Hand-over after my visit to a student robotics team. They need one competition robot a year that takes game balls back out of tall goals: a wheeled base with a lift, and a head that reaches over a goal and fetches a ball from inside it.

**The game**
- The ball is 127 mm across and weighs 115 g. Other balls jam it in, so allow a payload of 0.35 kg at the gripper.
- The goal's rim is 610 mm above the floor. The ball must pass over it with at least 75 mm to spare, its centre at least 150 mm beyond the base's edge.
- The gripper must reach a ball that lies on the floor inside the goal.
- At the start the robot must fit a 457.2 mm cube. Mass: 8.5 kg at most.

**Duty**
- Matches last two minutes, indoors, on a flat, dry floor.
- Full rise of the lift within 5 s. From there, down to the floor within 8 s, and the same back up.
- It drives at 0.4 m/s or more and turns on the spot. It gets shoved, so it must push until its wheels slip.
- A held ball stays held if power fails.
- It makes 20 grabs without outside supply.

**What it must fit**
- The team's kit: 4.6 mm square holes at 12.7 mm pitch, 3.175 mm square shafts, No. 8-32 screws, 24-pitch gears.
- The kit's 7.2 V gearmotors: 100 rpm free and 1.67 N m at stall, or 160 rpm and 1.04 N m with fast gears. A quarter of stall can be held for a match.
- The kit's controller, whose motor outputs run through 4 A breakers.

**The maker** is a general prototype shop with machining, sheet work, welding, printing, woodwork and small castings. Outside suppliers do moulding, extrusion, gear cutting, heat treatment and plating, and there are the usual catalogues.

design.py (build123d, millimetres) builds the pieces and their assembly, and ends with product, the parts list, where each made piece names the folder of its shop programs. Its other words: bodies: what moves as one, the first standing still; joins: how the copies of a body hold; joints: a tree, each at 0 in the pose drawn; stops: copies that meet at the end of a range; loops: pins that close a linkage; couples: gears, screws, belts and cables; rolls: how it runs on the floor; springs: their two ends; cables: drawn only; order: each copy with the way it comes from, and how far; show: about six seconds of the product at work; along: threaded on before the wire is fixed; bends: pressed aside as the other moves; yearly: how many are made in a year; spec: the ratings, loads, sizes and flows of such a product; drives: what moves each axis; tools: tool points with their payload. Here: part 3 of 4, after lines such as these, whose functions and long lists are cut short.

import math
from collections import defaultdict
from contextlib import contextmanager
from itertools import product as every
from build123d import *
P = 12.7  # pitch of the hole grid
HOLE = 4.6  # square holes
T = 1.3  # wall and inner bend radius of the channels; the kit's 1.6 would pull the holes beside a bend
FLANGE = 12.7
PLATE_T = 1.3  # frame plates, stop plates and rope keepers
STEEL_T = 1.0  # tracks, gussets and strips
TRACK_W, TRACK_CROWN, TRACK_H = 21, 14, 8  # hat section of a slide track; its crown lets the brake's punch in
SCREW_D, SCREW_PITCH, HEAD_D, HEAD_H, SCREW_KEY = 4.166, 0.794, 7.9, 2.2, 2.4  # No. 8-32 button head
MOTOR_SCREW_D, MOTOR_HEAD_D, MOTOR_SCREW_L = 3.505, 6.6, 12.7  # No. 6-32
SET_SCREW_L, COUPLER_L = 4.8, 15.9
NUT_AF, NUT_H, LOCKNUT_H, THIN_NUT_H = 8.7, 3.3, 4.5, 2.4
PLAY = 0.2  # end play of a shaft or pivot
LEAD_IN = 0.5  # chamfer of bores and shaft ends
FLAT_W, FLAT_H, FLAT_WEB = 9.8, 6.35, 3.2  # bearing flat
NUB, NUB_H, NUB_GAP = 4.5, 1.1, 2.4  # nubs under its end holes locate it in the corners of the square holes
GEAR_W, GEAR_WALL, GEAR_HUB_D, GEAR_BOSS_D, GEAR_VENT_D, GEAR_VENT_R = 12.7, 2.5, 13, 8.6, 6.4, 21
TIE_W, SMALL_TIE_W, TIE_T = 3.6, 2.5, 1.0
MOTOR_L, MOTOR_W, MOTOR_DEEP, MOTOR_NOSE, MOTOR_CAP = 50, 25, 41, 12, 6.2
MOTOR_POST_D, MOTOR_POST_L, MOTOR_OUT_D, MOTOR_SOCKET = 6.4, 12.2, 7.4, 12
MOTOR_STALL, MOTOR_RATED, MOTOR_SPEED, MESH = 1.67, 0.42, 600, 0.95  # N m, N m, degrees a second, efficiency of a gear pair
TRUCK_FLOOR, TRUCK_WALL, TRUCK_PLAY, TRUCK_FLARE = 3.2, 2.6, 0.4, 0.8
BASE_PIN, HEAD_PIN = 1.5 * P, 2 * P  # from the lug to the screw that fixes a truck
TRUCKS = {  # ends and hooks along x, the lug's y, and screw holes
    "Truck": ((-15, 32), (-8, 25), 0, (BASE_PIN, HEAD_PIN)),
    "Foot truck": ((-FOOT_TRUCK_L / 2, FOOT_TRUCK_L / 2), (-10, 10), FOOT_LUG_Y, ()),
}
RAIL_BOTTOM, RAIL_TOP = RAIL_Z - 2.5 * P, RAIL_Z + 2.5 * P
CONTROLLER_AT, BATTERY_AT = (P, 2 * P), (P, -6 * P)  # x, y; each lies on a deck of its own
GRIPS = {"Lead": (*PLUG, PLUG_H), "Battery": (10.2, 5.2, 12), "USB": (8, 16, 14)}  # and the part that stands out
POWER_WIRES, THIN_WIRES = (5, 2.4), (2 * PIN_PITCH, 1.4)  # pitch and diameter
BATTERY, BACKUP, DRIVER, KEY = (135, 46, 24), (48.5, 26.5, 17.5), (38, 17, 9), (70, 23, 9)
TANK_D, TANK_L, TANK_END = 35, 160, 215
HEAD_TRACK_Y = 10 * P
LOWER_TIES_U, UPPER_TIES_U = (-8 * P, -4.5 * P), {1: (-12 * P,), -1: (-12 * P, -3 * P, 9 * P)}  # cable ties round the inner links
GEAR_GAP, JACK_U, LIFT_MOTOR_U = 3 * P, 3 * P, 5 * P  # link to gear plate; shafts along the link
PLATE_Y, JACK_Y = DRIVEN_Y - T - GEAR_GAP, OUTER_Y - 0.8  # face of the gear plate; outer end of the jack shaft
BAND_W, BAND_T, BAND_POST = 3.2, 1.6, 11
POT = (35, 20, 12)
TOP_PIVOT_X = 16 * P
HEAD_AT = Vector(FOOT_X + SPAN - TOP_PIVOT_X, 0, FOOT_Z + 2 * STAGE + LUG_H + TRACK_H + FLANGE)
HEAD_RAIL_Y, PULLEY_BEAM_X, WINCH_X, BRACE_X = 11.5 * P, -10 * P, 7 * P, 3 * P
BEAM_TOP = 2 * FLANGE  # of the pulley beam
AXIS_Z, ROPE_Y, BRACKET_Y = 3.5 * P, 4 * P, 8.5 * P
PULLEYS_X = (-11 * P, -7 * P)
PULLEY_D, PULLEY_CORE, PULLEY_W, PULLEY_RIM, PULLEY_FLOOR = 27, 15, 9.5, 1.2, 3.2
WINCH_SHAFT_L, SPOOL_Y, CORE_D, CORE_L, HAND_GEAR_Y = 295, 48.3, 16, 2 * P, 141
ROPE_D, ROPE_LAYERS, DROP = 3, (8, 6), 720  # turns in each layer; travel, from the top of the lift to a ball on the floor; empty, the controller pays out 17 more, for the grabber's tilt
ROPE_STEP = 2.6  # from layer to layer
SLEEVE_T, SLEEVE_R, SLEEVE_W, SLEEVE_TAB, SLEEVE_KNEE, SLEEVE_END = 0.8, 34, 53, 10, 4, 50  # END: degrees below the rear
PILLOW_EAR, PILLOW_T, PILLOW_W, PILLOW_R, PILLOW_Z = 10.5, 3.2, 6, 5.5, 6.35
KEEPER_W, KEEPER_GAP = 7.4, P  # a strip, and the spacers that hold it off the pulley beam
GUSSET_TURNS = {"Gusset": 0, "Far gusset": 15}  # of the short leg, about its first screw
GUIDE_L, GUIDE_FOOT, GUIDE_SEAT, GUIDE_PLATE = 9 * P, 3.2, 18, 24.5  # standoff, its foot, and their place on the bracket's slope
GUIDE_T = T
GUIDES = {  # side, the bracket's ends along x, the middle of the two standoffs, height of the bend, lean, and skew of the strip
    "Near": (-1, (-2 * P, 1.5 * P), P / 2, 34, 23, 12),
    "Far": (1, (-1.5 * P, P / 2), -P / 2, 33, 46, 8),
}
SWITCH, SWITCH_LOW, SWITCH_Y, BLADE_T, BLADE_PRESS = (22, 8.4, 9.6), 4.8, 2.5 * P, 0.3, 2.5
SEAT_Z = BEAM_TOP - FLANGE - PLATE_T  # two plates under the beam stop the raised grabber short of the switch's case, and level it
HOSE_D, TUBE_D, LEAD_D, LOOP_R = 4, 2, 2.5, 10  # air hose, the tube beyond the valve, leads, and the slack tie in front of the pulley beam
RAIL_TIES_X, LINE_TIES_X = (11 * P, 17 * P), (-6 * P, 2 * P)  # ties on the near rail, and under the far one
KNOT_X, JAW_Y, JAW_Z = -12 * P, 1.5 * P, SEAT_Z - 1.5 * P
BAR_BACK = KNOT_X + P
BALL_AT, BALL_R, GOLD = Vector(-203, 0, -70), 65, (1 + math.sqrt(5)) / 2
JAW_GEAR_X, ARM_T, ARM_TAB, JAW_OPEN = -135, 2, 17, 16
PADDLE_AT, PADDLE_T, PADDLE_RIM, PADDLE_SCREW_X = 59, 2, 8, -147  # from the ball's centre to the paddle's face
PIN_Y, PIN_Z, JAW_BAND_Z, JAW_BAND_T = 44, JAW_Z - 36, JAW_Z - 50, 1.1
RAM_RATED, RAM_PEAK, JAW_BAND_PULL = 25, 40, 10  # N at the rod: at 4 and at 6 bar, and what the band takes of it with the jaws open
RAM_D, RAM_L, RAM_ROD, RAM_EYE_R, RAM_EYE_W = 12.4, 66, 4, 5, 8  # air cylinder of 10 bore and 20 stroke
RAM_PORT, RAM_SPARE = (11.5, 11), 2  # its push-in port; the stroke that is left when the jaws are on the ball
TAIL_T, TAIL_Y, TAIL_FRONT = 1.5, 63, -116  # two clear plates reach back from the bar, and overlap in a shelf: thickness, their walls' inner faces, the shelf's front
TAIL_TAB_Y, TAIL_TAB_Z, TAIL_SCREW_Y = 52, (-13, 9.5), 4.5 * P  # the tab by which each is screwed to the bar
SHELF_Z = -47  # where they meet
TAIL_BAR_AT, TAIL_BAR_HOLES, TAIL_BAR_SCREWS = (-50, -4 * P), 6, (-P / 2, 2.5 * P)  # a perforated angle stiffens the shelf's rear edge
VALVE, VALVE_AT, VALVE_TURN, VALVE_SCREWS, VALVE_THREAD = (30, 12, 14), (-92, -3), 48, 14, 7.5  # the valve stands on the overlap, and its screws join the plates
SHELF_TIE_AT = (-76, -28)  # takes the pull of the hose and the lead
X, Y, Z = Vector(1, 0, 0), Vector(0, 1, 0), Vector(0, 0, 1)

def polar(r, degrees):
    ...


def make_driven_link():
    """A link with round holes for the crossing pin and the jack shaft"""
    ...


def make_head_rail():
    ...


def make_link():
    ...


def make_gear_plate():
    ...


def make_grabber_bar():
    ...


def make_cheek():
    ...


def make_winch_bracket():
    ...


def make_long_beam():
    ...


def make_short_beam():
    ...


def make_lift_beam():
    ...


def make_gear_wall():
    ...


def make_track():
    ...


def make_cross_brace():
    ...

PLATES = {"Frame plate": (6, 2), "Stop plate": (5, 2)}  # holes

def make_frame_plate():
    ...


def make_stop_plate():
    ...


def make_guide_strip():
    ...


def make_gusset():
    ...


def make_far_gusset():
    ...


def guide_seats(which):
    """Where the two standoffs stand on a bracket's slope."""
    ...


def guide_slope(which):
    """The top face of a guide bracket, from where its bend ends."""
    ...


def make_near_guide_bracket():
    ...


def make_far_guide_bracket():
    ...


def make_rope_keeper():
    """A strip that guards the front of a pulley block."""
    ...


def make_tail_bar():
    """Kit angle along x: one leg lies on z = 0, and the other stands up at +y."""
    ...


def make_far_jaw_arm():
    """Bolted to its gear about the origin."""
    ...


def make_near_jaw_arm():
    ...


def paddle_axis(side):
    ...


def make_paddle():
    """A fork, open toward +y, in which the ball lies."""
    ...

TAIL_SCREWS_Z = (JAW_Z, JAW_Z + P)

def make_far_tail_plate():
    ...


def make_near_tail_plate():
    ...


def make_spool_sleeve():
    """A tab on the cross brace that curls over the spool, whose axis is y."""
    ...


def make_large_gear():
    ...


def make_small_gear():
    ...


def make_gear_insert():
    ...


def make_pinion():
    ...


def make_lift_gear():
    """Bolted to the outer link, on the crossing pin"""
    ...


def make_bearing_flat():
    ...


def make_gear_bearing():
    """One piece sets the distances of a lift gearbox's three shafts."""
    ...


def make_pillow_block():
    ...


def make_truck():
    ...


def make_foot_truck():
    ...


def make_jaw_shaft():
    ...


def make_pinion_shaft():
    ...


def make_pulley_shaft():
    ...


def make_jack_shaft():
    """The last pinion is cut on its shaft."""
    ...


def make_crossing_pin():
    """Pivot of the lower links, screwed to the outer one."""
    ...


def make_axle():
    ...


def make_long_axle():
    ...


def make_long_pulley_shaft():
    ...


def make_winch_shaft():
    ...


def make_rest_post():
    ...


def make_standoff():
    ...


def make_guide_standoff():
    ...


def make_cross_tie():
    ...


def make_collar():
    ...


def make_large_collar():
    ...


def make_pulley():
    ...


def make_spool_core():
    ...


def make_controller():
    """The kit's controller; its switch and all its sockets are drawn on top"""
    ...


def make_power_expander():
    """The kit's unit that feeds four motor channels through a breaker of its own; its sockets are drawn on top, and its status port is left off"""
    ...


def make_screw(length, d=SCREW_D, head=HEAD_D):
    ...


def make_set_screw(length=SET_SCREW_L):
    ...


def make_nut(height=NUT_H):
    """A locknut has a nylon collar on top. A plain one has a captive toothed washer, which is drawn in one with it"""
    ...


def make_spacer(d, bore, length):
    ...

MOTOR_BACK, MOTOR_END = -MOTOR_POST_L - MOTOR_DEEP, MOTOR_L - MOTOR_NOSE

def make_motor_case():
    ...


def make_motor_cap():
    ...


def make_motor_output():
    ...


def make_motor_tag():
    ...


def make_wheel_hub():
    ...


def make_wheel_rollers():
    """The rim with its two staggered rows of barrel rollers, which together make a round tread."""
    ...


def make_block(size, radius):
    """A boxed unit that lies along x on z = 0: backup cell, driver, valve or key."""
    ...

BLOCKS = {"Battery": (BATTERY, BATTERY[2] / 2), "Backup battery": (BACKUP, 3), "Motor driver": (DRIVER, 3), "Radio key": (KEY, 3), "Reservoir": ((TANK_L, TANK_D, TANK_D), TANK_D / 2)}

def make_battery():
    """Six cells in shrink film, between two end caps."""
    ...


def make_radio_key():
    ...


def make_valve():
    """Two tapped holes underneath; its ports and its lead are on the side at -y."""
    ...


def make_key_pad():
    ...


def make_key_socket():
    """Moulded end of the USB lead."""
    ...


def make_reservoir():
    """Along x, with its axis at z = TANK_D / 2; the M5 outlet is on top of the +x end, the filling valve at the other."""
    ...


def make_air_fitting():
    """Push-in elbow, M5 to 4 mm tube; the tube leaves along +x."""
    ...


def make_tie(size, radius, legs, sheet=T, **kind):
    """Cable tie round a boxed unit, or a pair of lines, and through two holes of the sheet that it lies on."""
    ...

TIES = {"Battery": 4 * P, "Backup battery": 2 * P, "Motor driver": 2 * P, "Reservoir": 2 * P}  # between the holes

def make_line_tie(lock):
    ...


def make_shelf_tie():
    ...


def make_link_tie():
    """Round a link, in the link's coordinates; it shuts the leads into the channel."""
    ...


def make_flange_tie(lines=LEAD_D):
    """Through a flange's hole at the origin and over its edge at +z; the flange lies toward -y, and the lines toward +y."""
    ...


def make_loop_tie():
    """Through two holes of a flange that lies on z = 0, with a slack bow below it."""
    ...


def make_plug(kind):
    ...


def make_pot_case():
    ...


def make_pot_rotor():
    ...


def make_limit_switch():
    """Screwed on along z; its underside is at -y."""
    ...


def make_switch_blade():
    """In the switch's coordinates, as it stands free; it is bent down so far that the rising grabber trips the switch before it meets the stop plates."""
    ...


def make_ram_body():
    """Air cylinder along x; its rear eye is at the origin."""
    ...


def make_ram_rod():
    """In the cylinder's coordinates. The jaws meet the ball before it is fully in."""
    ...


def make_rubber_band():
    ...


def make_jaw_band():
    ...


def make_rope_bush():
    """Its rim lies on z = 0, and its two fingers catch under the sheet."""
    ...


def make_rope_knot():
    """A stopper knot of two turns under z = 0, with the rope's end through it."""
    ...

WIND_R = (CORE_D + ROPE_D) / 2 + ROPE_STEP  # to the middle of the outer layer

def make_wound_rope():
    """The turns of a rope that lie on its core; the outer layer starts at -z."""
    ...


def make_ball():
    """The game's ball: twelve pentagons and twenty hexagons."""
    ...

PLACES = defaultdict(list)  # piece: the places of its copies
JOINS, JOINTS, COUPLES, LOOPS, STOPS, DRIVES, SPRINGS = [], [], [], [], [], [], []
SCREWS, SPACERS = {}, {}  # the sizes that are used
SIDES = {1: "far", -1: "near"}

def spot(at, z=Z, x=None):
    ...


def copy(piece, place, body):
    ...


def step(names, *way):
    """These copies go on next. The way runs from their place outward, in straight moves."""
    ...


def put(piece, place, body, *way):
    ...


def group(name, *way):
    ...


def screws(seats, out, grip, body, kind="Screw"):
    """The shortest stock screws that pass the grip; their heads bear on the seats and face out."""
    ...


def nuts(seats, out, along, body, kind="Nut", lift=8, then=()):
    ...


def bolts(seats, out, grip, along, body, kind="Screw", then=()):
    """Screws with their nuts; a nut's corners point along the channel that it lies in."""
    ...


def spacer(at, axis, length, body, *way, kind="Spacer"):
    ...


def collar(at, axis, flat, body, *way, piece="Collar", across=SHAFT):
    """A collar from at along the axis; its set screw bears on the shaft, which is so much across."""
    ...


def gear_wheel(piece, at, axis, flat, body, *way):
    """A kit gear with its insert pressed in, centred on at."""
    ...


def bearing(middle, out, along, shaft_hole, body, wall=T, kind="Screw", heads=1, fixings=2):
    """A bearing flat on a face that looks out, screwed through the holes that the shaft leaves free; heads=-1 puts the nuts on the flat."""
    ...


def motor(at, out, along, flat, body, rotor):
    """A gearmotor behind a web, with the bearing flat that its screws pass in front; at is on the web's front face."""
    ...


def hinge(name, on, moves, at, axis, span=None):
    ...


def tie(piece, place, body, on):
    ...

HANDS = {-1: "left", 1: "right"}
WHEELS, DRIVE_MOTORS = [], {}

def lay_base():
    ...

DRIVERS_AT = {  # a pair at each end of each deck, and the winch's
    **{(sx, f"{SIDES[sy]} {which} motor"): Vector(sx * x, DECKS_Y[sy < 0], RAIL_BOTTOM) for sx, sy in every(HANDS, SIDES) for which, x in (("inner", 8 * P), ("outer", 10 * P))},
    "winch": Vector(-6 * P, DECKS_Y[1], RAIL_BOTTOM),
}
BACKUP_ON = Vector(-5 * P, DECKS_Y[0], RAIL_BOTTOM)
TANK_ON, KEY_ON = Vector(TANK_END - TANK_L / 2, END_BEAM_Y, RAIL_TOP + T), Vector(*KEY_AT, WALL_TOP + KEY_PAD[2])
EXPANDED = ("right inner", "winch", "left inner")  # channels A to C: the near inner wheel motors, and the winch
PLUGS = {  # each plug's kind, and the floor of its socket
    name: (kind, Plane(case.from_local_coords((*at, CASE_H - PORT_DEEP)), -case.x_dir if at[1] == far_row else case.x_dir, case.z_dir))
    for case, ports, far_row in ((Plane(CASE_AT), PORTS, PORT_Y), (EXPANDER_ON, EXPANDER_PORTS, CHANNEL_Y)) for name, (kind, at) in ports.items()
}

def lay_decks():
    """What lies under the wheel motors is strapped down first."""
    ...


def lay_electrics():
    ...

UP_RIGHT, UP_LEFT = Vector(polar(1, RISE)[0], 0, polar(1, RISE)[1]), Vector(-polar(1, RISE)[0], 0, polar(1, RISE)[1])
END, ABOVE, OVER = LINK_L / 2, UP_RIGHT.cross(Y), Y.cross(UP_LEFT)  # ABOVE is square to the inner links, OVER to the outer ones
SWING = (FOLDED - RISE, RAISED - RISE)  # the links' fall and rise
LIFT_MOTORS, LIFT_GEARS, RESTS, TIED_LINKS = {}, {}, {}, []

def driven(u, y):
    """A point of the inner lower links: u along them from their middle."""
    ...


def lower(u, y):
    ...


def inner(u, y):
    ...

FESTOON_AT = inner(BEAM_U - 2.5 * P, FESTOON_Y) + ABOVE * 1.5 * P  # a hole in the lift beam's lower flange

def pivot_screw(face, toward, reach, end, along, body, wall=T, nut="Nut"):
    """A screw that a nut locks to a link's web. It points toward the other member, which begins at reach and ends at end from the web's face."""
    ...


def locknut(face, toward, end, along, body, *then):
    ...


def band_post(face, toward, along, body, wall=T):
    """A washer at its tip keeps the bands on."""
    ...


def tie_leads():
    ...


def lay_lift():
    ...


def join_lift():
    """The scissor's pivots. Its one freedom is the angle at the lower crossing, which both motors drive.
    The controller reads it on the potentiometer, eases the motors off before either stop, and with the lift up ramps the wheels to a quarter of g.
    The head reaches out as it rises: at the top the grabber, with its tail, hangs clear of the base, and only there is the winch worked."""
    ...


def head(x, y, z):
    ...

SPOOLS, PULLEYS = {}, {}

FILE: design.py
def lay_winch():
    axis = lambda y: head(WINCH_X, y, AXIS_Z)
    socket = -BRACKET_Y - T - MOTOR_SOCKET
    put("Winch shaft", spot(axis(socket), Y, X), "winch")
    put("Pillow block", spot(head(WINCH_X, 0, AXIS_Z - PILLOW_Z), Z, X), "head", Y * -130)
    for s, side in SIDES.items():
        out, way, half = Y * s, Y * s * 175, CORE_L / 2 + GEAR_W
        collar(axis(s * (SPOOL_Y - half)), -out, X, "winch", way)
        gear_wheel("Large gear", axis(s * (SPOOL_Y - half + GEAR_W / 2)), Y, X, "winch", way)
        core = put("Spool core", spot(axis(s * SPOOL_Y), out, X), "winch", way)
        gear_wheel("Large gear", axis(s * (SPOOL_Y + half - GEAR_W / 2)), Y, X, "winch", way)
        collar(axis(s * (SPOOL_Y + half)), out, X, "winch", way)
        SPOOLS[s] = put("Wound rope", spot(axis(s * SPOOL_Y), -out, X), "winch", "wound")
        JOINS.append([SPOOLS[s], core, "linked"])
        if s > 0:
            collar(axis(BRACKET_Y - FLAT_H - PLAY), -out, X, "winch", way)
        with group(f"{side} winch bracket", out * 95):
            put("Winch bracket", spot(head(WINCH_X, s * BRACKET_Y, 2 * P), out, X), "head")
            if s > 0:
                bearing(axis(BRACKET_Y) + X * P, -out, X, -1, "head", kind="Black screw")
            else:
                unit = motor(axis(-BRACKET_Y), Y, X, X, "head", "winch")
    collar(axis(HAND_GEAR_Y), -Y, X, "winch", Y * 45)
    gear_wheel("Small gear", axis(HAND_GEAR_Y + GEAR_W / 2), Y, X, "winch", Y * 40)
    collar(axis(HAND_GEAR_Y + GEAR_W), Y, X, "winch", Y * 30)
    hinge("winch", "head", "winch", axis(0), Y, (0, DROP / WIND_PER_DEGREE))
    JOINTS[-1]["after"] = {"lift": 2 * SWING[1]}
    DRIVES.append({"joint": "winch", "by": unit, "rated": MOTOR_RATED, "peak": MOTOR_STALL, "speed": MOTOR_SPEED})


WINCH_TURNS = ROPE_LAYERS[1] + (DROP / math.tau - ROPE_LAYERS[1] * WIND_R) / (WIND_R - ROPE_STEP)  # the outer layer, then part of the inner one
WIND_PER_DEGREE = DROP / WINCH_TURNS / 360  # the mean of the two layers
PULLEY_R = (PULLEY_CORE + ROPE_D) / 2


def lay_pulley_block(s):
    side, out, webs = SIDES[s], Y * s, (ROPE_Y - 1.5 * P, ROPE_Y + 1.5 * P)

    def cheek(y, back):
        put("Cheek", spot(head(PULLEY_BEAM_X, s * y, BEAM_TOP + P), -back, X), "head")
        bearing(head(PULLEYS_X[0], s * y, AXIS_Z), back, X, 0, "head", kind="Black screw")
        bearing(head(PULLEYS_X[1] - P, s * y, AXIS_Z), back, X, 1, "head", kind="Black screw")

    cheek(webs[0], -out)
    for x, which in zip(PULLEYS_X, ("front", "rear")):
        body, at = f"{side} {which} pulley", lambda y: head(x, s * y, AXIS_Z)
        piece = "Long pulley shaft" if (s, which) == (1, "front") else "Pulley shaft"
        put(piece, spot(at(-2 if piece == "Long pulley shaft" else 16), out, X), body, out * 40)
        collar(at(webs[0] - FLAT_H - PLAY), -out, X, body, out * -30)
        reach = 1.5 * P - PLAY - (T if which == "front" else NUB_H)
        kind = "Spacer" if which == "front" else "Wide spacer"
        spacer(at(ROPE_Y - reach), out, reach - PULLEY_W / 2, body, out * 75, kind=kind)
        PULLEYS[body] = put("Pulley", spot(at(ROPE_Y), Y, X), body, out * 60)
        spacer(at(ROPE_Y + PULLEY_W / 2), out, reach - PULLEY_W / 2, body, out * 50, kind=kind)
        hinge(body, "head", body, at(ROPE_Y), Y)
    with group(f"{side} outer cheek", out * 70):
        cheek(webs[1], out)
    for x, which in zip(PULLEYS_X, ("front", "rear")):
        collar(head(x, s * (webs[1] + FLAT_H + PLAY), AXIS_Z), out, X, f"{side} {which} pulley", out * 30)


def lay_guide(which):
    """Two standoffs that lean inward from a bracket on the rail, with a strip across their tips."""
    s, _, middle, _, _, _ = GUIDES[which]
    place = spot(head(0, s * (HEAD_RAIL_Y - P), 0), Z, X * -s)
    slope = Plane(place * guide_slope(which).location)
    up, seats = slope.z_dir, [slope.from_local_coords(at) for at in guide_seats(which)]
    along = (seats[1] - seats[0]).normalized()
    with group(f"{which.lower()} guide", Y * -s * 10, Z * 30):
        put(f"{which} guide bracket", place, "head")
        step([copy("Coupler", spot(at + up * (COUPLER_L - GUIDE_T - NUT_H - 0.4), up), "head") for at in seats], up * 10)
        nuts([at - up * GUIDE_T for at in seats], -up, X, "head", lift=4.5)
        for at in seats:
            spacer(at, up, GUIDE_FOOT, "head", up * 15, kind="Foot")
        step([copy("Guide standoff", spot(at + up * GUIDE_FOOT, up, X), "head") for at in seats], up * 12)
        tips = [at + up * (GUIDE_FOOT + GUIDE_L) for at in seats]
        put("Guide strip", spot(tips[0] + along * s * P / 2, up, along), "head", up * 10)
        for at, kind in zip(tips, ("Black screw" if s < 0 else "Screw", "Screw")):
            screws([at + up * STEEL_T], up, STEEL_T + 7, "head", kind)
    bolts([head(x, s * (HEAD_RAIL_Y - P - GUIDE_T), P / 2) for x in (-P, middle + P / 2)], Y * -s, GUIDE_T + T, X, "head")


BEAM_FRONT, BEAM_HOLES_Z = PULLEY_BEAM_X - 2.5 * P, BEAM_TOP - P / 2  # the pulley beam's front flange


def lay_pulley_beam():
    beam = put("Pulley beam", spot(head(PULLEY_BEAM_X, 0, BEAM_TOP), -Z, Y), "head")
    for s, side in SIDES.items():
        JOINS.append([put("Rope bush", spot(head(KNOT_X, s * ROPE_Y, BEAM_TOP), Z, X), "head", Z * 10), beam, "snap"])
        with group(f"{side} pulley block", Z * 30):
            lay_pulley_block(s)
        inside, outside = ([head(PULLEY_BEAM_X + k * P, s * (ROPE_Y + j * P), BEAM_TOP - T) for k in (0, 2)] for j in (-1, 1))
        bolts(inside, -Z, 2 * T, X, "head")
        for at in outside:
            spacer(at, -Z, FLANGE - T, "head", Z * -15)
        put("Stop plate", spot(head(PULLEY_BEAM_X, s * (ROPE_Y + 1.5 * P), SEAT_Z), Z, X), "head", Z * -15)
        bolts([at - Z * (FLANGE - T + PLATE_T) for at in outside], -Z, FLANGE + PLATE_T + T, X, "head")
    place = spot(head(BEAM_FRONT + T, SWITCH_Y, BEAM_HOLES_Z), X, Y)
    step([copy("Limit switch", place, "head"), copy("Switch blade", place, "head")], X * 8, Z * -15)
    bolts([head(BEAM_FRONT, SWITCH_Y - P / 2, BEAM_HOLES_Z)], -X, T + SWITCH[2], Y, "head")
    for s in SIDES:
        seats = [head(BEAM_FRONT, s * ROPE_Y + k * P, BEAM_HOLES_Z) for k in (-1, 1)]
        for at in seats:
            spacer(at, -X, KEEPER_GAP, "head", X * -15, kind="White spacer")
        put("Rope keeper", spot(head(BEAM_FRONT - KEEPER_GAP, s * ROPE_Y, BEAM_HOLES_Z), -X, Y), "head", X * -15)
        for at in seats:  # one of these screws holds the switch too
            bolts([at - X * (KEEPER_GAP + PLATE_T)], -X, PLATE_T + KEEPER_GAP + T + SWITCH[2] * math.isclose(at.Y, SWITCH_Y + P / 2), Y, "head")
    return beam

def lay_head():
    winch_beam, rails = put("Winch beam", spot(head(WINCH_X, 0, 0), -Z, Y), "head"), {}
    posts = [head(WINCH_X + k * P, 0, 0) for k in (-1, 1)]
    step([copy("Standoff", spot(at, Z, X), "head") for at in posts], Z * 10)
    screws([at - Z * T for at in posts], -Z, T + 7, "head")
    for s in SIDES:
        rails[s] = put("Head rail", spot(head(0, s * HEAD_RAIL_Y, 0), Z, X), "head", Z * 20)
        bolts([head(WINCH_X - 2 * P, s * (12 if s > 0 else 11) * P, T)], Z, 2 * T, X, "head", "Black screw")
        bolts([head(WINCH_X - 2 * P, s * (11 if s > 0 else 12) * P, T), *[head(WINCH_X + 2 * P, s * y * P, T) for y in (11, 12)]], Z, 2 * T, X, "head")
        put("Stub", spot(head(-16.5 * P, (10 if s > 0 else -11) * P, 0), -Z, Y), "head", Z * -20)
        bolts([head(-17 * P, s * y * P, T) for y in (11, 12)], Z, 2 * T, Y, "head", "Black screw")
        bolts([head(-16 * P, s * 12 * P, T)], Z, 2 * T, Y, "head", "Black screw" if s > 0 else "Screw")
    with group("winch", Z * 60):
        lay_winch()
    screws([at + Z * (GEAR_GAP + PILLOW_T) for at in posts], Z, PILLOW_T + 6, "head")
    bolts([head(WINCH_X + k * P, s * (BRACKET_Y + P / 2), -T) for k in (-1, 1) for s in SIDES], -Z, 2 * T, X, "head")
    for s in SIDES:
        y, fixings = s * HEAD_TRACK_Y, (-16 * P, WINCH_X - 2 * P)
        for x in fixings:
            spacer(head(x, y, -FLANGE), Z, FLANGE - T, "head", Z * -15)
        put("Track", spot(head(0, y, -FLANGE), -Z, X), "head", Z * -20)
        bolts([head(x, y, 0) for x in fixings], Z, FLANGE + STEEL_T, X, "head")
    with group("brace", Z * 45):
        put("Cross brace", spot(head(BRACE_X, 0, 4 * P), -Z, Y), "head")
        for s, piece in ((1, "Far gusset"), (-1, "Gusset")):
            leg = Vector(polar(1, -s * GUSSET_TURNS[piece]))
            knee = head(5 * P, s * 9 * P, 4 * P + STEEL_T * (s > 0)) - leg * P / (leg.X + abs(leg.Y))
            put(piece, spot(knee, Z * -s, leg), "head", Z * 10)
            bolts([head(BRACE_X, s * 8 * P, 4 * P + STEEL_T)], Z, 2 * STEEL_T, Y, "head")
    bolts([head(x * P, s * 9 * P, 4 * P + STEEL_T) for x, s in ((5, 1), (5, -1), (6, -1))], Z, STEEL_T + T, X, "head")
    for s in SIDES:
        put("Spool sleeve", spot(head(WINCH_X, s * ROPE_Y, AXIS_Z), Z, X), "head", X * 6, Z * 12, X * 40, Z * 40)
        bolts([head(BRACE_X, s * (ROPE_Y + k * P), 4 * P + SLEEVE_T) for k in (-1, 1)], Z, SLEEVE_T + STEEL_T, Y, "head")
    for which in GUIDES:
        lay_guide(which)
    corners = [(PULLEY_BEAM_X + k * 2 * P, s * 12 * P) for k in (-1, 1) for s in SIDES]
    for x, y in corners:
        spacer(head(x, y, T), Z, BEAM_TOP - 2 * T, "head", Z * 20)
    with group("pulley beam", Z * 30):
        beam = lay_pulley_beam()
    for k, (x, y) in enumerate(corners):
        bolts([head(x, y, BEAM_TOP)], Z, BEAM_TOP, X, "head", "Black screw" if k == 3 else "Screw")
    for x in RAIL_TIES_X:
        tie("Flange tie", spot(head(x, P - HEAD_RAIL_Y - T, P / 2), Z, -X), "head", rails[-1])
    for piece, x in zip(("Rail tie", "Line tie"), LINE_TIES_X):
        tie(piece, spot(head(x, HEAD_RAIL_Y, 0), -Z, X), "head", rails[1])
    tie("Flange tie", spot(head(WINCH_X - 2.5 * P + T, P, -P / 2), -Z, Y), "head", winch_beam)
    tie("Loop tie", spot(head(BEAM_FRONT, 0, BEAM_HOLES_Z), X, Z), "head", beam)


def pin_head():
    """The head has slid onto the four upper trucks; a screw through each rear one fixes it."""
    for s in SIDES:
        x, y = TOP_PIVOT_X - HEAD_PIN, s * HEAD_TRACK_Y
        spacer(head(x, y, -FLANGE - STEEL_T), -Z, TRACK_H - STEEL_T, "head", X * 55)
        bolts([head(x, y, -FLANGE)], Z, TRACK_H + TRUCK_FLOOR, X, "head")


# ---------------------------------------------------------------- grabber
ARM_X = JAW_GEAR_X - ARM_T
RAM_X = JAW_GEAR_X + NUT_H + PLAY + RAM_EYE_W / 2
JAW_GEARS = {}
VALVE_ON = Plane(head(*VALVE_AT, SHELF_Z + TAIL_T), Vector(polar(1, VALVE_TURN)), Z)


def lay_tail():
    """The clear shelf behind the jaws carries their valve, balances the ball, and holds the hanging lines off the gears."""
    with group("tail", X * 40):
        near = put("Near tail plate", Pos(HEAD_AT), "grabber")
        put("Far tail plate", Pos(HEAD_AT), "grabber", Z * 15)
        put("Valve", VALVE_ON.location, "grabber", Z * 15)
        screws([VALVE_ON.from_local_coords((k * VALVE_SCREWS / 2, 0, -2 * TAIL_T)) for k in (-1, 1)], -Z, 2 * TAIL_T + 6, "grabber")
        put("Tail bar", spot(head(*TAIL_BAR_AT, SHELF_Z), Z, -Y), "grabber", Z * 15)
        bolts([head(*TAIL_BAR_AT, SHELF_Z + T) + Y * y for y in TAIL_BAR_SCREWS], Z, T + TAIL_T, Y, "grabber")
        tie("Shelf tie", spot(head(*SHELF_TIE_AT, SHELF_Z), Z, Y), "grabber", near)
    for s in SIDES:
        bolts([head(BAR_BACK + TAIL_T, s * TAIL_SCREW_Y, z) for z in TAIL_SCREWS_Z], X, TAIL_T + T, Y, "grabber", then=(Y * s * 20,))


def lay_grabber():
    put("Grabber bar", spot(head(KNOT_X, 0, SEAT_Z), -Z, Y), "grabber")
    inside = P - T - FLAT_H  # from the knots to the bearing flats
    for s, side in SIDES.items():
        at, jaw = lambda x: head(x, s * JAW_Y, JAW_Z), f"{side} jaw"
        for k in (-1, 1):
            put("Bearing flat", spot(at(KNOT_X + k * (P - T)) + Y * s * P, X * -k, Y), "grabber", X * -k * 2, Z * -20)
        for k in (1, 2):
            spacer(at(KNOT_X - inside) + Y * s * k * P, X, 2 * inside, "grabber", Z * -20)
        bolts([at(BAR_BACK) + Y * s * k * P for k in (1, 2)], X, 2 * P, Y, "grabber")
        collar(at(KNOT_X + inside - PLAY), -X, -Z, jaw, Z * -20)
        put("Jaw shaft", spot(at(KNOT_X - P - LEAD_IN), X, Y), jaw, X * 40)
        spacer(at(BAR_BACK + PLAY), X, ARM_X - BAR_BACK - PLAY, jaw, X * 35)
    for s, side in SIDES.items():
        at, jaw = lambda x: head(x, s * JAW_Y, JAW_Z), f"{side} jaw"
        out = paddle_axis(s)
        up, face = X.cross(out) * s, HEAD_AT + BALL_AT + out * PADDLE_AT
        with group(jaw, X * 130):
            put(f"{side.title()} jaw arm", spot(at(ARM_X), X, out * s), jaw)
            JAW_GEARS[s] = gear_wheel("Small gear", at(JAW_GEAR_X + GEAR_W / 2), X, Y, jaw, X * 15)
            bolts([at(ARM_X) + Z * k * P for k in (-1, 1)], -X, GEAR_W + ARM_T, Y, jaw)
            pivot_screw(head(JAW_GEAR_X, s * PIN_Y, PIN_Z), X, NUT_H, NUT_H + PLAY + RAM_EYE_W, Y, jaw, ARM_T)
            band_post(head(JAW_GEAR_X, s * PIN_Y, JAW_BAND_Z), X, Y, jaw, ARM_T)
        collar(at(JAW_GEAR_X + GEAR_W), X, Y * s, jaw, X * 20)
        put("Paddle", spot(face + out * PADDLE_T * (s > 0), out * -s, X), jaw, out * 20)
        bolts([face + out * PADDLE_T + X * (PADDLE_SCREW_X - BALL_AT.X) + up * k * P / 2 for k in (-1, 1)], out, PADDLE_T + ARM_T, X, jaw, then=(up * -40,))
        if s > 0:
            put("Ball", spot(HEAD_AT + BALL_AT, Z, X), "grabber", Y * -20, X * -80)
        hinge(jaw, "grabber", jaw, at(KNOT_X), X * s, (0, JAW_OPEN))
    eye = spot(head(RAM_X, -PIN_Y, PIN_Z), X, Y)
    step(ram := [copy("Air cylinder body", eye, "cylinder"), copy("Air cylinder rod", eye, "rod")], X * 20)
    for s, side in SIDES.items():
        locknut(head(JAW_GEAR_X, s * PIN_Y, PIN_Z), X, NUT_H + PLAY + RAM_EYE_W, Y, f"{side} jaw")
    post = lambda s: head(JAW_GEAR_X + BAND_POST / 2, s * PIN_Y, JAW_BAND_Z)
    band = put("Jaw band", spot(post(0), X, Y), "near jaw", "opened")  # with the cylinder's spring, it presses each paddle on with 3.5 N; the rated load pushes each aside with 2
    SPRINGS.append({"copy": band, "from": ["near jaw", post(-1)], "to": ["far jaw", post(1)]})
    COUPLES.append({"follows": "near jaw", "drive": "far jaw", "ratio": 1, "between": [JAW_GEARS[-1], JAW_GEARS[1]]})
    pin = Vector(PIN_Y - JAW_Y, PIN_Z - JAW_Z)
    hinge("cylinder eye", "near jaw", "cylinder", eye.position, X, (0, JAW_OPEN))
    JOINTS.append({"name": "cylinder", "type": "slide", "on": "cylinder", "moves": "rod", "at": eye.position, "axis": Y, "range": [0, 2 * (pin.rotate(Axis.Z, JAW_OPEN) - pin).X]})
    LOOPS.append({"between": ["rod", "far jaw"], "at": head(RAM_X, PIN_Y, PIN_Z), "axis": X})
    lever = 2 * (JAW_Z - PIN_Z) / 1000  # the cylinder works on both jaws
    DRIVES.append({"joint": "far jaw", "by": ram, "rated": round((RAM_RATED - JAW_BAND_PULL) * lever, 1), "peak": round((RAM_PEAK - JAW_BAND_PULL) * lever, 1), "speed": 60})
    lay_tail()


lay_decks()
lay_base()
lay_electrics()
lay_lift()
join_lift()
with group("head", X * -330, Z * 40):
    lay_head()
pin_head()
with group("grabber", Z * -30, X * -60):
    lay_grabber()
for side in SIDES:
    put("Rope knot", spot(head(KNOT_X, side * ROPE_Y, SEAT_Z - T), Z, X), "grabber", "tied")
tie_leads()
# With a ball the grabber hangs within 3 degrees of level, and wound in it is level on the stop plates. Empty it tilts 15 degrees tail down, and at the rated load 16 nose down; it is drawn level
JOINTS.append({"name": "rope", "type": "cord", "on": "head", "moves": "grabber", "at": head(KNOT_X, 0, BEAM_TOP), "axis": -Z, "range": [0, DROP]})
COUPLES.append({"follows": "rope", "drive": "winch", "ratio": WIND_PER_DEGREE, "drum": SPOOLS[1]})
STOPS.append({"joint": "winch", "at": 0, "between": ["Grabber bar-1", "Stop plate-1"]})


# ================================================================ ropes, leads and air lines
def cable(d, finish, *points):
    """A cable through (body, point) or (body, point, heading); without a heading it runs from the point before to the one after."""
    through = []
    for k, (body, at, *heading) in enumerate(points):
        before, after = Vector(points[max(k - 1, 0)][1]), Vector(points[min(k + 1, len(points) - 1)][1])
        way = heading[0] if heading else (Vector(at) - before).normalized() + (after - Vector(at)).normalized()
        through.append([body, Vector(at), way.normalized()])
    return {"d": d, "finish": finish, "through": through}


def on(body, *points):
    return [(body, at) for at in points]


def port(name, rise=14):
    """A lead's first points: straight out of its plug on the controller or the expander."""
    kind, seat = PLUGS[name]
    return [("base", seat.origin + seat.z_dir * (GRIPS[kind][2] + up), seat.z_dir) for up in (0, rise)]


def pair(name, wires, row, way, end, poles, heading):
    """A red and a black wire, from their contacts, which lie along row in a plug, to two poles about end."""
    pitch, d = wires
    return [
        cable(d, finish, *[(body, at + row * k * pitch / 2, out) for body, at, out in port(name, 3 * d)], *on("base", *[Vector(at) + (row + poles.normalized()).normalized() * k * d for at in way]), ("base", end + poles * k / 2, heading))
        for k, finish in ((1, POWER), (-1, DARK))
    ]


def cores(lead):
    """A lead's red and white wire, side by side; the third is left off"""
    aside = (X + Y).normalized() * LEAD_D / 4
    return [lead | {"d": LEAD_D / 2, "finish": finish, "through": [[body, at + aside * k, way] for body, at, way in lead["through"]]} for k, finish in ((1, POWER), (-1, SIGNAL))]


def motor_lead(name, body):
    """A lead's last points: into the end of a motor's case."""
    case = Plane(PLACES["Motor case"][int(name.rpartition("-")[2]) - 1])
    at = case.from_local_coords((MOTOR_END, 0, MOTOR_BACK + MOTOR_CAP + 3))
    return [(body, at + case.x_dir * 5, -case.x_dir), (body, at, -case.x_dir)]


LANES = [(91, 105, 7.5), (87, 101.5, 7.5), (83.5, 99, 9.2), (80, 99, 6)]  # y beside an inner lower link; y and height inside it
FOOT_LANE_Y, UPPER_LANE_Y = 93, 111  # between a wheel motor and the link; inside an inner upper link


def up_the_foot(s, lane):
    """From the deck, past the wheel motors with a bow for the link's swing, into an inner lower link and under its ties: the first two lanes pass both."""
    beside, inside, high = LANES[lane]
    y, last, apart = s * FOOT_LANE_Y, LOWER_TIES_U[lane < 2], 4 * lane
    held = [("driven links", driven(u, s * inside) + ABOVE * high, UP_RIGHT) for u in (LOWER_TIES_U[0] - P / 2, last + P / 2)]
    bow = on("base", (-64, s * beside, 96 + apart), (-104, y, 104 + apart), (apart - 136, y, 134))
    return [*bow, ("driven links", driven(-10.5 * P, y) + ABOVE * (4 - apart)), *held, ("driven links", driven(last + 2.2 * P, s * (beside + 2)) + ABOVE * 9)]


def across_the_scissor(s, lane):
    """Free from the lower crossing to the inner elbow, with a bow for the little that their ties move apart; then under the upper link's ties."""
    y, ties = s * LANES[lane][0], UPPER_TIES_U[s]
    held = [("inner links", inner(u, s * UPPER_LANE_Y) + ABOVE * (4.5 * lane - 6), UP_RIGHT) for u in (ties[0] - P / 2, ties[-1] + P / 2 * (s < 0))]
    return [("driven links", driven(-0.7 * P, y) + ABOVE * 24), *on(f"{SIDES[s]} lower link", lower(4 * P, y), lower(END - 3 * P, y)), ("inner links", inner(10 - END, y + s * 6) - ABOVE * 10), *held]


def on_head(*points, body="head"):
    return on(body, *[head(*at) for at in points])


def festoon(lane):
    """From the tie on the lift beam the hose (lane 0) and the valve's lead hang in a loop, long enough for the grabber's drop, and climb to the tie on its shelf."""
    out = (LEAD_D + HOSE_D / 2, LEAD_D / 2)[lane]
    tied, aside = FESTOON_AT - UP_RIGHT * out + ABOVE * TIED_UP, Vector(3.4 * lane, 0, 0)
    beam = [("inner links", tied + Y * 22 - UP_RIGHT * 4 - ABOVE * 17), ("inner links", tied, -Y)]
    loop = on("inner links", *[Vector(at) + aside for at in ((-186, 54, 494), (-228, 36, 462), (-224, -4, 432), (-220, -66, 402), (-216, -96, 424), (-206, -90, 500))])
    held = head(SHELF_TIE_AT[0] + (-LEAD_D, HOSE_D)[lane] / 2, SHELF_TIE_AT[1], SHELF_Z + HOSE_D / 2)
    port = VALVE_ON.from_local_coords(((-3, 9)[lane], -VALVE[1] / 2, VALVE[2] / 2))
    shelf = [("grabber", head(*at) + aside) for at in ((-67, -82, -74), (-66, -76, -44), (-68, -58, -35))]
    return [*beam, *loop, *shelf, ("grabber", held, Y), ("grabber", port, VALVE_ON.y_dir)]


def driver_end(name, end):
    return DRIVERS_AT[name] + Vector(0, end * DRIVER[0] / 2, DRIVER[2] / 2)


FROM_EXPANDER = {  # down to the near deck's edge, and along it to the drivers
    "right": [(98, -144, 65), (98, -120, 52)],
    "winch": [(88, -152, 65), (56, -122, 52), (20, -114, 49), (-44, -114, 49), (-68, -110, 49)],
    "left": [(84, -158, 65), (52, -127, 52), (18, -118, 49), (-68, -118, 49), (-93, -112, 49)],
}


def to_expander(lane, name):
    """An extension lead from a motor port, over the pack and under the near track, into the expander's input."""
    start, end = port(name, 4), [(body, at, -out) for body, at, out in reversed(port(f"{name} in", 4))]
    x, y = start[0][1].X, end[0][1].Y
    return cable(LEAD_D, SIGNAL, *start, *on("base", (x + 2, -22, 93), (x + 8, -44, 96), (60 - 8 * lane, -114, 96), (88 - 4 * lane, y + 6, 96)), *end)


def drive_leads(sx, name):
    """The lead to a wheel motor's driver, from the controller (the two outer ones, which turn the same way, share a Y-lead) or the expander, and that driver's lead up to the motor."""
    side, which, _ = name.split()
    sy, k = (-1 if name == "near outer motor" else 1), which == "outer"  # a driver's input looks toward what feeds it
    near, far = driver_end((sx, name), -sy), driver_end((sx, name), sy)
    if name == "near inner motor":
        start, over = port(f"{HANDS[sx]} inner out", 3), FROM_EXPANDER[HANDS[sx]]
    else:
        start = [(body, at + Y * k * sy * LEAD_D / 2, Z) for body, at, _ in port(f"{HANDS[sx]} {which if k else side}", 9 + 4 * k + 8 * (sy < 0))]
        lane = near.Y - sy * (14 + 4 * k)
        over = [(start[1][1].X + sx * 16, (start[1][1].Y + lane) / 2, start[1][1].Z + 8), (near.X - sx * 16, lane, 72), (near.X, near.Y - sy * 10, near.Z + 4)]
    end = motor_lead(DRIVE_MOTORS[sx, name][0], "base")
    way = [far + Vector(0, sy * 11, 10), (far + end[0][1]) / 2 + Vector(0, sy * 4, 3)]
    return [cable(LEAD_D, SIGNAL, *start, *on("base", *over), ("base", near, Y * sy)), cable(LEAD_D, POWER, ("base", far, Y * sy), *on("base", *way), *end)]


def rope(s):
    y, wrap = s * ROPE_Y, lambda x, degrees: head(x + polar(PULLEY_R, degrees)[0], s * ROPE_Y, AXIS_Z + polar(PULLEY_R, degrees)[1])
    front, rear = PULLEYS_X
    return cable(ROPE_D, ROPE, ("head", head(WINCH_X, y, AXIS_Z - WIND_R), -X), ("head", wrap(rear, -90), -X), ("head", wrap(rear, -111), Vector(-14, 0, 5)), ("head", wrap(front, 69), Vector(-14, 0, 5)),
                ("head", wrap(front, 120), Vector(-7, 0, -4)), ("head", wrap(front, 165), Vector(-1, 0, -4)), *[("head", head(KNOT_X, y, z), -Z) for z in (BEAM_TOP + 2, BEAM_TOP)],
                ("grabber", head(KNOT_X, y, SEAT_Z), -Z))


POWER, SIGNAL, DARK, ROPE = "#a3201c plastic", "#d9cfc8 plastic", "black rubber", "#ece8d6 plastic"
BATTERY_END, BACKUP_END = Vector(BATTERY_AT[0] + BATTERY[0] / 2, BATTERY_AT[1], RAIL_BOTTOM + BATTERY[2] / 2), BACKUP_ON + Vector(0, BACKUP[0] / 2, BACKUP[2] / 2)
TANK_OUT, KEY_LEAD = TANK_ON + Vector(TANK_L / 2 - 9, -11, TANK_D + 9), KEY_ON + Vector(0, KEY[0] / 2 + 36, KEY[2] / 2)
VALVE_OUT, RAM_IN = VALVE_ON.from_local_coords((-11, -VALVE[1] / 2, VALVE[2] / 2)), head(RAM_X + RAM_PORT[1], RAM_PORT[0] - PIN_Y, PIN_Z)
SWITCH_LEAD = head(BEAM_FRONT + T + SWITCH[2] / 2, SWITCH_Y - SWITCH[0] / 2, BEAM_HOLES_Z)
TIED_IN, TIED_UP = T + LEAD_D / 2, (P + HOLE) / 4  # where a lead lies in a flange tie, from the flange's outer face and its hole

# Supply rails
#   7.2 V, 12 A: the NiMH pack, through a 15 A Y-lead with two keyed plugs; its branches are drawn from the pack's end
#     8 A: through the controller's power switch and its two 4 A self-resetting breakers (ports 1 to 5, and 6 to 10); each carries a lift motor and three wheel motors of one side.
#     4 A: through the power expander's own self-resetting breaker, to a wheel motor of each side and the winch.
#     The expander takes only signals from ports 4, 6 and 7, and is live only while they are, so the controller's switch stops every drive.
#     The controller reads the pack's voltage: once its sag shows that a push has lasted 3 s, the wheels are held to their rated torque, at a third of full power.
#   5 V, 0.45 A: the controller's regulator, to the sensor ports, the valve and the radio key. When the pack sags, the 9 V backup cell keeps it up.
#   Air, 6 bar: the reservoir, through 1.9 m of hose to the valve on the grabber, and a short tube to the cylinder. A stroke takes 1.5 ml, so a filling gives over 50.
# Loads
#   far and near lift motors: the controller's two H-bridges (ports 1 and 10), two-wire leads along the inner lower links.
#   eight wheel motors: an inline driver each; three wires to a driver and two to its motor. Four share a side's load, so each takes about 0.6 A under way.
#     Left and right, the two outer motors are on a Y-lead (ports 3 and 8), the far inner one on ports 2 and 9, and the near inner one on the expander's C and A (ports 4 and 7).
#     An inner motor's gear meshes with its outer neighbour's, so the controller gives a side's inner motors the opposite sign to its Y-lead.
#   winch motor: an inline driver on the expander's B (port 6).
#   A motor takes 1.5 A at its rated torque; the 4.8 A of a stall last only until its own thermal fuse, or a breaker, opens.
#   potentiometer: analogue port 1. Limit switch: digital port 1. Valve: digital port 3. Three wires each.
#   radio key: the USB port. The kit has no stop button: the field's signal, or loss of the radio link, stops the motors.
CABLES = [
    rope(1), rope(-1),
    *pair("battery", POWER_WIRES, -X, [(64, 12, 104), (78, -50, 100), BATTERY_END + Vector(15, 0, 12)], BATTERY_END, Y * -2 * POWER_WIRES[1], -X),
    *pair("expander", POWER_WIRES, -Y, [(97, -130, 81), (96, -117, 72), BATTERY_END + Vector(14, -19, 5)], BATTERY_END + Y * -4 * POWER_WIRES[1], Z * -2 * POWER_WIRES[1], -X),
    *pair("backup", THIN_WIRES, Y, [(-42, 24, 92), (-56, 52, 82), (-63.5, 63, 63)], BACKUP_END, X * THIN_WIRES[0], -Y),
    cable(3.5, DARK, *port("key", 20), *on("base", (10, 48, 122), (84, 66, 160), (122, 80, 180), (148, 72, 180)), ("base", KEY_LEAD, -Y)),
    *[lead for motor_at in DRIVE_MOTORS for lead in drive_leads(*motor_at)],
    *[to_expander(*channel) for channel in enumerate(EXPANDED)],
    cable(LEAD_D, SIGNAL, *port("winch out", 3), *on("base", *FROM_EXPANDER["winch"]), ("base", driver_end("winch", -1), Y)),
    cable(LEAD_D, POWER, ("base", driver_end("winch", 1), Y), *on("base", driver_end("winch", 1) + Vector(0, 13, 12), (-76, -57, 77), (-82, -88, 88)), *up_the_foot(-1, 0)[1:], *across_the_scissor(-1, 0),
          *on("inner links", inner(END - 2 * P, -103), inner(END + 2, -105)), *on_head((216, -110, -12), (221, -120, 9), (222, -132, 14.5), (221, -137, 13)),
          *[("head", head(x, P - HEAD_RAIL_Y - TIED_IN, P / 2 + TIED_UP), -X) for x in (RAIL_TIES_X[1], RAIL_TIES_X[0] + P)], *on_head((141, -146, 24)), *motor_lead(DRIVES[-2]["by"][0], "head")),
    *[cable(LEAD_D, POWER, *port(f"{side} lift", 22), *on("base", (-20, s * 40 - 10, 116)), *up_the_foot(s, 3), *on("driven links", driven(-2 * P, s * 44) + ABOVE * 20, driven(7 * P, s * 26) + ABOVE * 22, driven(9.6 * P, s * 24) + ABOVE * 14),
            *motor_lead(LIFT_MOTORS[s][0], "driven links")) for s, side in SIDES.items()],
    cable(LEAD_D, SIGNAL, *port("potentiometer", 8), *up_the_foot(1, 2), *on("driven links", driven(-2.5 * P, 62) + ABOVE * 24, driven(-P, 46) + ABOVE * 19, driven(-2, 45) + ABOVE * 9), ("driven links", driven(0, PLATE_Y - T - POT[2]) + ABOVE * 7.5, Y)),
    *cores(cable(LEAD_D, SIGNAL, *port("valve", 12), *on("base", (-14, 84, 100)), *up_the_foot(1, 1), *across_the_scissor(1, 1), *festoon(1))),
    cable(LEAD_D, SIGNAL, *port("switch", 18), *on("base", (-26, 30, 112), (-44, -50, 108)), *up_the_foot(-1, 1), *across_the_scissor(-1, 1), *on("inner links", inner(END - 2 * P, -99), inner(END - 6, -99)),
          *on_head((200, -101, -22), (180, -104, -16), (124, -104, -16), (78, -84, -11)), *[("head", head(WINCH_X - 2.5 * P + TIED_IN, y, -P / 2 - TIED_UP), Y) for y in (-P, P)],
          *on_head((68, 60, -8), (74, 122, -7), (66, 143, -15), (54, 146, -16)), *[("head", head(x, HEAD_RAIL_Y, -LEAD_D / 2), -X) for x in reversed(LINE_TIES_X)],
          *on_head((-102, 146, -8), (-124, 144, -6), (-140, 126, -3), (-140, 100, 14), (-140, 80, 19), (-137, 24, 19), (-141, 8, 19), (-151, 9, 19)), ("head", SWITCH_LEAD, Y)),
    cable(HOSE_D, DARK, ("base", TANK_OUT, -Y), *on("base", TANK_OUT + Vector(-2, -18, -12), (190, 155, 126), (120, 164, 125), (-24, 164, 126), (-60, 134, 134), (-72, 100, 120)),
          *up_the_foot(1, 0)[1:], *across_the_scissor(1, 0), *festoon(0)),
    cable(TUBE_D, POWER, ("grabber", VALVE_OUT, -VALVE_ON.y_dir), *on_head((-90, -22, -37), (-98, -36, -35), body="grabber"), ("cylinder", RAM_IN + X * 6, -X), ("cylinder", RAM_IN, -X)),
]


def copies(piece, shape):
    return [place * shape for place in PLACES[piece]]


if __name__ == "__main__":
    long_beam, short_beam, cheek, pulley_shaft = make_long_beam(), make_short_beam(), make_cheek(), make_pulley_shaft()
    assembly = Compound(children=[
        *copies("Deck", short_beam),  # Deck
        *copies("Gear wall", make_gear_wall()),  # Gear wall
        *copies("Drive rail", long_beam),  # Drive rail
        *copies("Nut", make_nut()),  # Nut
        *copies("Bearing flat", make_bearing_flat()),  # Bearing flat
        *copies("Motor case", make_motor_case()),  # Motor case
        *copies("Motor cap", make_motor_cap()),  # Motor cap
        *copies("Motor output", make_motor_output()),  # Motor output
        *copies("Motor screw", make_screw(MOTOR_SCREW_L, MOTOR_SCREW_D, MOTOR_HEAD_D)),  # Motor screw
        *copies("Axle", make_axle()),  # Axle
        *copies("Large gear", make_large_gear()),  # Large gear
        *copies("Gear insert", make_gear_insert()),  # Gear insert
        *copies("Collar", make_collar()),  # Collar
        *copies("Set screw", make_set_screw()),  # Set screw
        *copies("Short axle", pulley_shaft),  # Short axle
        *copies("Long axle", make_long_axle()),  # Long axle
        *copies("Motor tag", make_motor_tag()),  # Motor tag
        *copies("Wheel hub", make_wheel_hub()),  # Wheel hub
        *copies("Wheel rollers", make_wheel_rollers()),  # Wheel rollers
        *copies("Frame plate", make_frame_plate()),  # Frame plate
        *copies("End beam", long_beam),  # End beam
        *copies("Track", make_track()),  # Track
        *copies("Foot truck", make_foot_truck()),  # Foot truck
        *copies("Truck", make_truck()),  # Truck
        *copies("Controller", make_controller()),  # Controller
        *copies("Power expander", make_power_expander()),  # Power expander
        *copies("Lead plug", make_plug("Lead")),  # Lead plug
        *copies("Battery plug", make_plug("Battery")),  # Battery plug
        *copies("USB plug", make_plug("USB")),  # USB plug
        *copies("Battery", make_battery()),  # Battery
        *copies("Battery tie", make_tie(*BLOCKS["Battery"], TIES["Battery"])),  # Battery tie
        *copies("Backup battery", make_block(*BLOCKS["Backup battery"])),  # Backup battery
        *copies("Backup battery tie", make_tie(*BLOCKS["Backup battery"], TIES["Backup battery"])),  # Backup battery tie
        *copies("Motor driver", make_block(*BLOCKS["Motor driver"])),  # Motor driver
        *copies("Motor driver tie", make_tie(*BLOCKS["Motor driver"], TIES["Motor driver"])),  # Motor driver tie
        *copies("Reservoir", make_reservoir()),  # Reservoir
        *copies("Reservoir tie", make_tie(*BLOCKS["Reservoir"], TIES["Reservoir"])),  # Reservoir tie
        *copies("Air fitting", make_air_fitting()),  # Air fitting
        *copies("Key pad", make_key_pad()),  # Key pad
        *copies("Radio key", make_radio_key()),  # Radio key
        *copies("Key socket", make_key_socket()),  # Key socket
        *copies("Cross tie", make_cross_tie()),  # Cross tie
        *copies("Gear plate", make_gear_plate()),  # Gear plate
        *copies("Potentiometer case", make_pot_case()),  # Potentiometer case
        *copies("Potentiometer rotor", make_pot_rotor()),  # Potentiometer rotor
        *copies("Standoff", make_standoff()),  # Standoff
        *copies("Pinion shaft", make_pinion_shaft()),  # Pinion shaft
        *copies("Jack shaft", make_jack_shaft()),  # Jack shaft
        *copies("Pinion", make_pinion()),  # Pinion
        *copies("Small gear", make_small_gear()),  # Small gear
        *copies("Link", make_link()),  # Link
        *copies("Driven link", make_driven_link()),  # Driven link
        *copies("Gear bearing", make_gear_bearing()),  # Gear bearing
        *copies("Crossing pin", make_crossing_pin()),  # Crossing pin
        *copies("Large collar", make_large_collar()),  # Large collar
        *copies("Lift gear", make_lift_gear()),  # Lift gear
        *copies("Locknut", make_nut(LOCKNUT_H)),  # Locknut
        *copies("Thin nut", make_nut(THIN_NUT_H)),  # Thin nut
        *copies("Rest post", make_rest_post()),  # Rest post
        *copies("Lift beam", make_lift_beam()),  # Lift beam
        *copies("Rubber band", make_rubber_band()),  # Rubber band
        *copies("Winch beam", long_beam),  # Winch beam
        *copies("Head rail", make_head_rail()),  # Head rail
        *copies("Stub", cheek),  # Stub
        *copies("Winch shaft", make_winch_shaft()),  # Winch shaft
        *copies("Pillow block", make_pillow_block()),  # Pillow block
        *copies("Spool core", make_spool_core()),  # Spool core
        *copies("Wound rope", make_wound_rope()),  # Wound rope
        *copies("Winch bracket", make_winch_bracket()),  # Winch bracket
        *copies("Cross brace", make_cross_brace()),  # Cross brace
        *copies("Gusset", make_gusset()),  # Gusset
        *copies("Far gusset", make_far_gusset()),  # Far gusset
        *copies("Spool sleeve", make_spool_sleeve()),  # Spool sleeve
        *copies("Near guide bracket", make_near_guide_bracket()),  # Near guide bracket
        *copies("Coupler", make_set_screw(COUPLER_L)),  # Coupler
        *copies("Guide standoff", make_guide_standoff()),  # Guide standoff
        *copies("Guide strip", make_guide_strip()),  # Guide strip
        *copies("Far guide bracket", make_far_guide_bracket()),  # Far guide bracket
        *copies("Pulley beam", short_beam),  # Pulley beam
        *copies("Rope bush", make_rope_bush()),  # Rope bush
        *copies("Cheek", make_cheek()),  # Cheek

        *copies("Long pulley shaft", make_long_pulley_shaft()),  # Long pulley shaft
        *copies("Pulley", make_pulley()),  # Pulley
        *copies("Pulley shaft", pulley_shaft),  # Pulley shaft
        *copies("Rope keeper", make_rope_keeper()),  # Rope keeper
        *copies("Stop plate", make_stop_plate()),  # Stop plate
        *copies("Valve", make_valve()),  # Valve
        *copies("Limit switch", make_limit_switch()),  # Limit switch
        *copies("Switch blade", make_switch_blade()),  # Switch blade
        *copies("Grabber bar", make_grabber_bar()),  # Grabber bar
        *copies("Jaw shaft", make_jaw_shaft()),  # Jaw shaft
        *copies("Far jaw arm", make_far_jaw_arm()),  # Far jaw arm
        *copies("Paddle", make_paddle()),  # Paddle
        *copies("Ball", make_ball()),  # Ball
        *copies("Near jaw arm", make_near_jaw_arm()),  # Near jaw arm
        *copies("Air cylinder body", make_ram_body()),  # Air cylinder body
        *copies("Air cylinder rod", make_ram_rod()),  # Air cylinder rod
        *copies("Jaw band", make_jaw_band()),  # Jaw band
        *copies("Near tail plate", make_near_tail_plate()),  # Near tail plate
        *copies("Far tail plate", make_far_tail_plate()),  # Far tail plate
        *copies("Tail bar", make_tail_bar()),  # Tail bar
        *copies("Rope knot", make_rope_knot()),  # Rope knot
        *copies("Link tie", make_link_tie()),  # Link tie
        *copies("Flange tie", make_flange_tie()),  # Flange tie
        *copies("Rail tie", make_line_tie(-1)),  # Rail tie
        *copies("Line tie", make_line_tie(1)),  # Line tie
        *copies("Festoon tie", make_flange_tie(HOSE_D + LEAD_D)),  # Festoon tie
        *copies("Loop tie", make_loop_tie()),  # Loop tie
        *copies("Shelf tie", make_shelf_tie()),  # Shelf tie
        *copies("Black screw 6.4", make_screw(SCREWS["Black screw 6.4"])),  # Black screw 6.4
        *copies("Black screw 9.5", make_screw(SCREWS["Black screw 9.5"])),  # Black screw 9.5
        *copies("Black screw 12.7", make_screw(SCREWS["Black screw 12.7"])),  # Black screw 12.7
        *copies("Black screw 15.9", make_screw(SCREWS["Black screw 15.9"])),  # Black screw 15.9
        *copies("Black screw 19.1", make_screw(SCREWS["Black screw 19.1"])),  # Black screw 19.1
        *copies("Black screw 22.2", make_screw(SCREWS["Black screw 22.2"])),  # Black screw 22.2
        *copies("Black screw 31.8", make_screw(SCREWS["Black screw 31.8"])),  # Black screw 31.8
        *copies("Black screw 34.9", make_screw(SCREWS["Black screw 34.9"])),  # Black screw 34.9
        *copies("Screw 6.4", make_screw(SCREWS["Screw 6.4"])),  # Screw 6.4
        *copies("Screw 9.5", make_screw(SCREWS["Screw 9.5"])),  # Screw 9.5
        *copies("Screw 12.7", make_screw(SCREWS["Screw 12.7"])),  # Screw 12.7
        *copies("Screw 15.9", make_screw(SCREWS["Screw 15.9"])),  # Screw 15.9
        *copies("Screw 19.1", make_screw(SCREWS["Screw 19.1"])),  # Screw 19.1
        *copies("Screw 25.4", make_screw(SCREWS["Screw 25.4"])),  # Screw 25.4
        *copies("Screw 28.6", make_screw(SCREWS["Screw 28.6"])),  # Screw 28.6
        *copies("Screw 31.8", make_screw(SCREWS["Screw 31.8"])),  # Screw 31.8
        *copies("Foot 3.2", make_spacer(*SPACERS["Foot 3.2"])),  # Foot 3.2
        *copies("Gear spacer 2.6", make_spacer(*SPACERS["Gear spacer 2.6"])),  # Gear spacer 2.6
        *copies("Gear spacer 6.35", make_spacer(*SPACERS["Gear spacer 6.35"])),  # Gear spacer 6.35
        *copies("Gear spacer 12.7", make_spacer(*SPACERS["Gear spacer 12.7"])),  # Gear spacer 12.7
        *copies("Journal spacer 12.3", make_spacer(*SPACERS["Journal spacer 12.3"])),  # Journal spacer 12.3
        *copies("Spacer 0.85", make_spacer(*SPACERS["Spacer 0.85"])),  # Spacer 0.85
        *copies("Spacer 2.5", make_spacer(*SPACERS["Spacer 2.5"])),  # Spacer 2.5
        *copies("Spacer 4.5", make_spacer(*SPACERS["Spacer 4.5"])),  # Spacer 4.5
        *copies("Spacer 6.5", make_spacer(*SPACERS["Spacer 6.5"])),  # Spacer 6.5
        *copies("Spacer 7", make_spacer(*SPACERS["Spacer 7"])),  # Spacer 7
        *copies("Spacer 9.1", make_spacer(*SPACERS["Spacer 9.1"])),  # Spacer 9.1
        *copies("Spacer 10.1", make_spacer(*SPACERS["Spacer 10.1"])),  # Spacer 10.1
        *copies("Spacer 11", make_spacer(*SPACERS["Spacer 11"])),  # Spacer 11
        *copies("Spacer 11.4", make_spacer(*SPACERS["Spacer 11.4"])),  # Spacer 11.4
        *copies("Spacer 12.3", make_spacer(*SPACERS["Spacer 12.3"])),  # Spacer 12.3
        *copies("Spacer 12.7", make_spacer(*SPACERS["Spacer 12.7"])),  # Spacer 12.7
        *copies("Spacer 12.8", make_spacer(*SPACERS["Spacer 12.8"])),  # Spacer 12.8
        *copies("Spacer 14.9", make_spacer(*SPACERS["Spacer 14.9"])),  # Spacer 14.9
        *copies("Spacer 22.8", make_spacer(*SPACERS["Spacer 22.8"])),  # Spacer 22.8
        *copies("Spacer 35.1", make_spacer(*SPACERS["Spacer 35.1"])),  # Spacer 35.1
        *copies("Washer 0.8", make_spacer(*SPACERS["Washer 0.8"])),  # Washer 0.8
        *copies("White spacer 12.7", make_spacer(*SPACERS["White spacer 12.7"])),  # White spacer 12.7
        *copies("Wide spacer 13", make_spacer(*SPACERS["Wide spacer 13"])),  # Wide spacer 13
    ])

ALUMINIUM, ACETAL, ZINC = "aluminium 5052-H32", "acetal (POM)", "zinc steel"
GREEN, BLACK = "#1d5a42 plastic", "#1c1c1e plastic"


def made(material, finish, *names, folder=None, **more):
    return {name: {"folder": folder or name.lower().replace(" ", "_"), "material": material, "finish": finish, **more} for name in names}


def bought(name, material, finish, grams=None, **more):
    return {"bought": name, "material": material, "finish": finish, **({"grams": grams} if grams else {}), **more}


def thread(male, start, end, d=SCREW_D, pitch=SCREW_PITCH, x=0, y=0):
    return {"male": male, "d": d, "pitch": pitch, "from": [x, y, start], "to": [x, y, end]}


SCREW_STEELS = {"Screw": ("stainless steel 304", "stainless steel"), "Black screw": ("alloy steel 42CrMo4", "blackened steel")}
MOTOR_NAME = "DC gear motor 393, 7.2 V, 4.8 A at stall, with thermal fuse; 100 rpm and 1.67 N m, or with its high-speed gears 160 rpm and 1.04 N m"
WHEEL_NAME = "omni wheel 4 inch, two rows of rollers, square bore"
RAM_NAME = "air cylinder 10 x 20, single-acting with return spring, 40 N at 6 bar"
SWITCH_NAME = "limit switch with spring blade, 5 V 1 A"
TIE_NAME = f"cable tie {TIE_W} x 200, nylon, 180 N"
POT_NAME = "potentiometer 10k linear, 250 degrees, square bore"
PIECES = {
    **made(ALUMINIUM, "aluminium", "Head rail", "Link", "Driven link", "Gear plate", "Grabber bar", "Winch bracket", "Lift beam", "Gear wall", "Tail bar", *PLATES),
    **made(ALUMINIUM, "aluminium", "Near guide bracket", "Far guide bracket", "Rope keeper", "Far jaw arm", "Near jaw arm"),
    **made(ALUMINIUM, "aluminium", "Drive rail", "End beam", "Winch beam", folder="long_beam"),
    **made(ALUMINIUM, "aluminium", "Deck", "Pulley beam", folder="short_beam"),
    **made(ALUMINIUM, "aluminium", "Cheek", "Stub", folder="cheek"),
    **made("steel DC01", ZINC, "Track", "Cross brace", *GUSSET_TURNS, "Guide strip", "Paddle"),
    **made("PC", "clear", "Far tail plate", "Near tail plate"),
    **made("PC", "clear", "Spool sleeve", flexible=True),
    **made(ACETAL, GREEN, "Pulley"),
    **made(ACETAL, "#e6e4da plastic", "Spool core"),
    **made("PA12", BLACK, "Gear bearing", *TRUCKS),
    **made("aluminium 7075-T6", "aluminium", "Lift gear"),
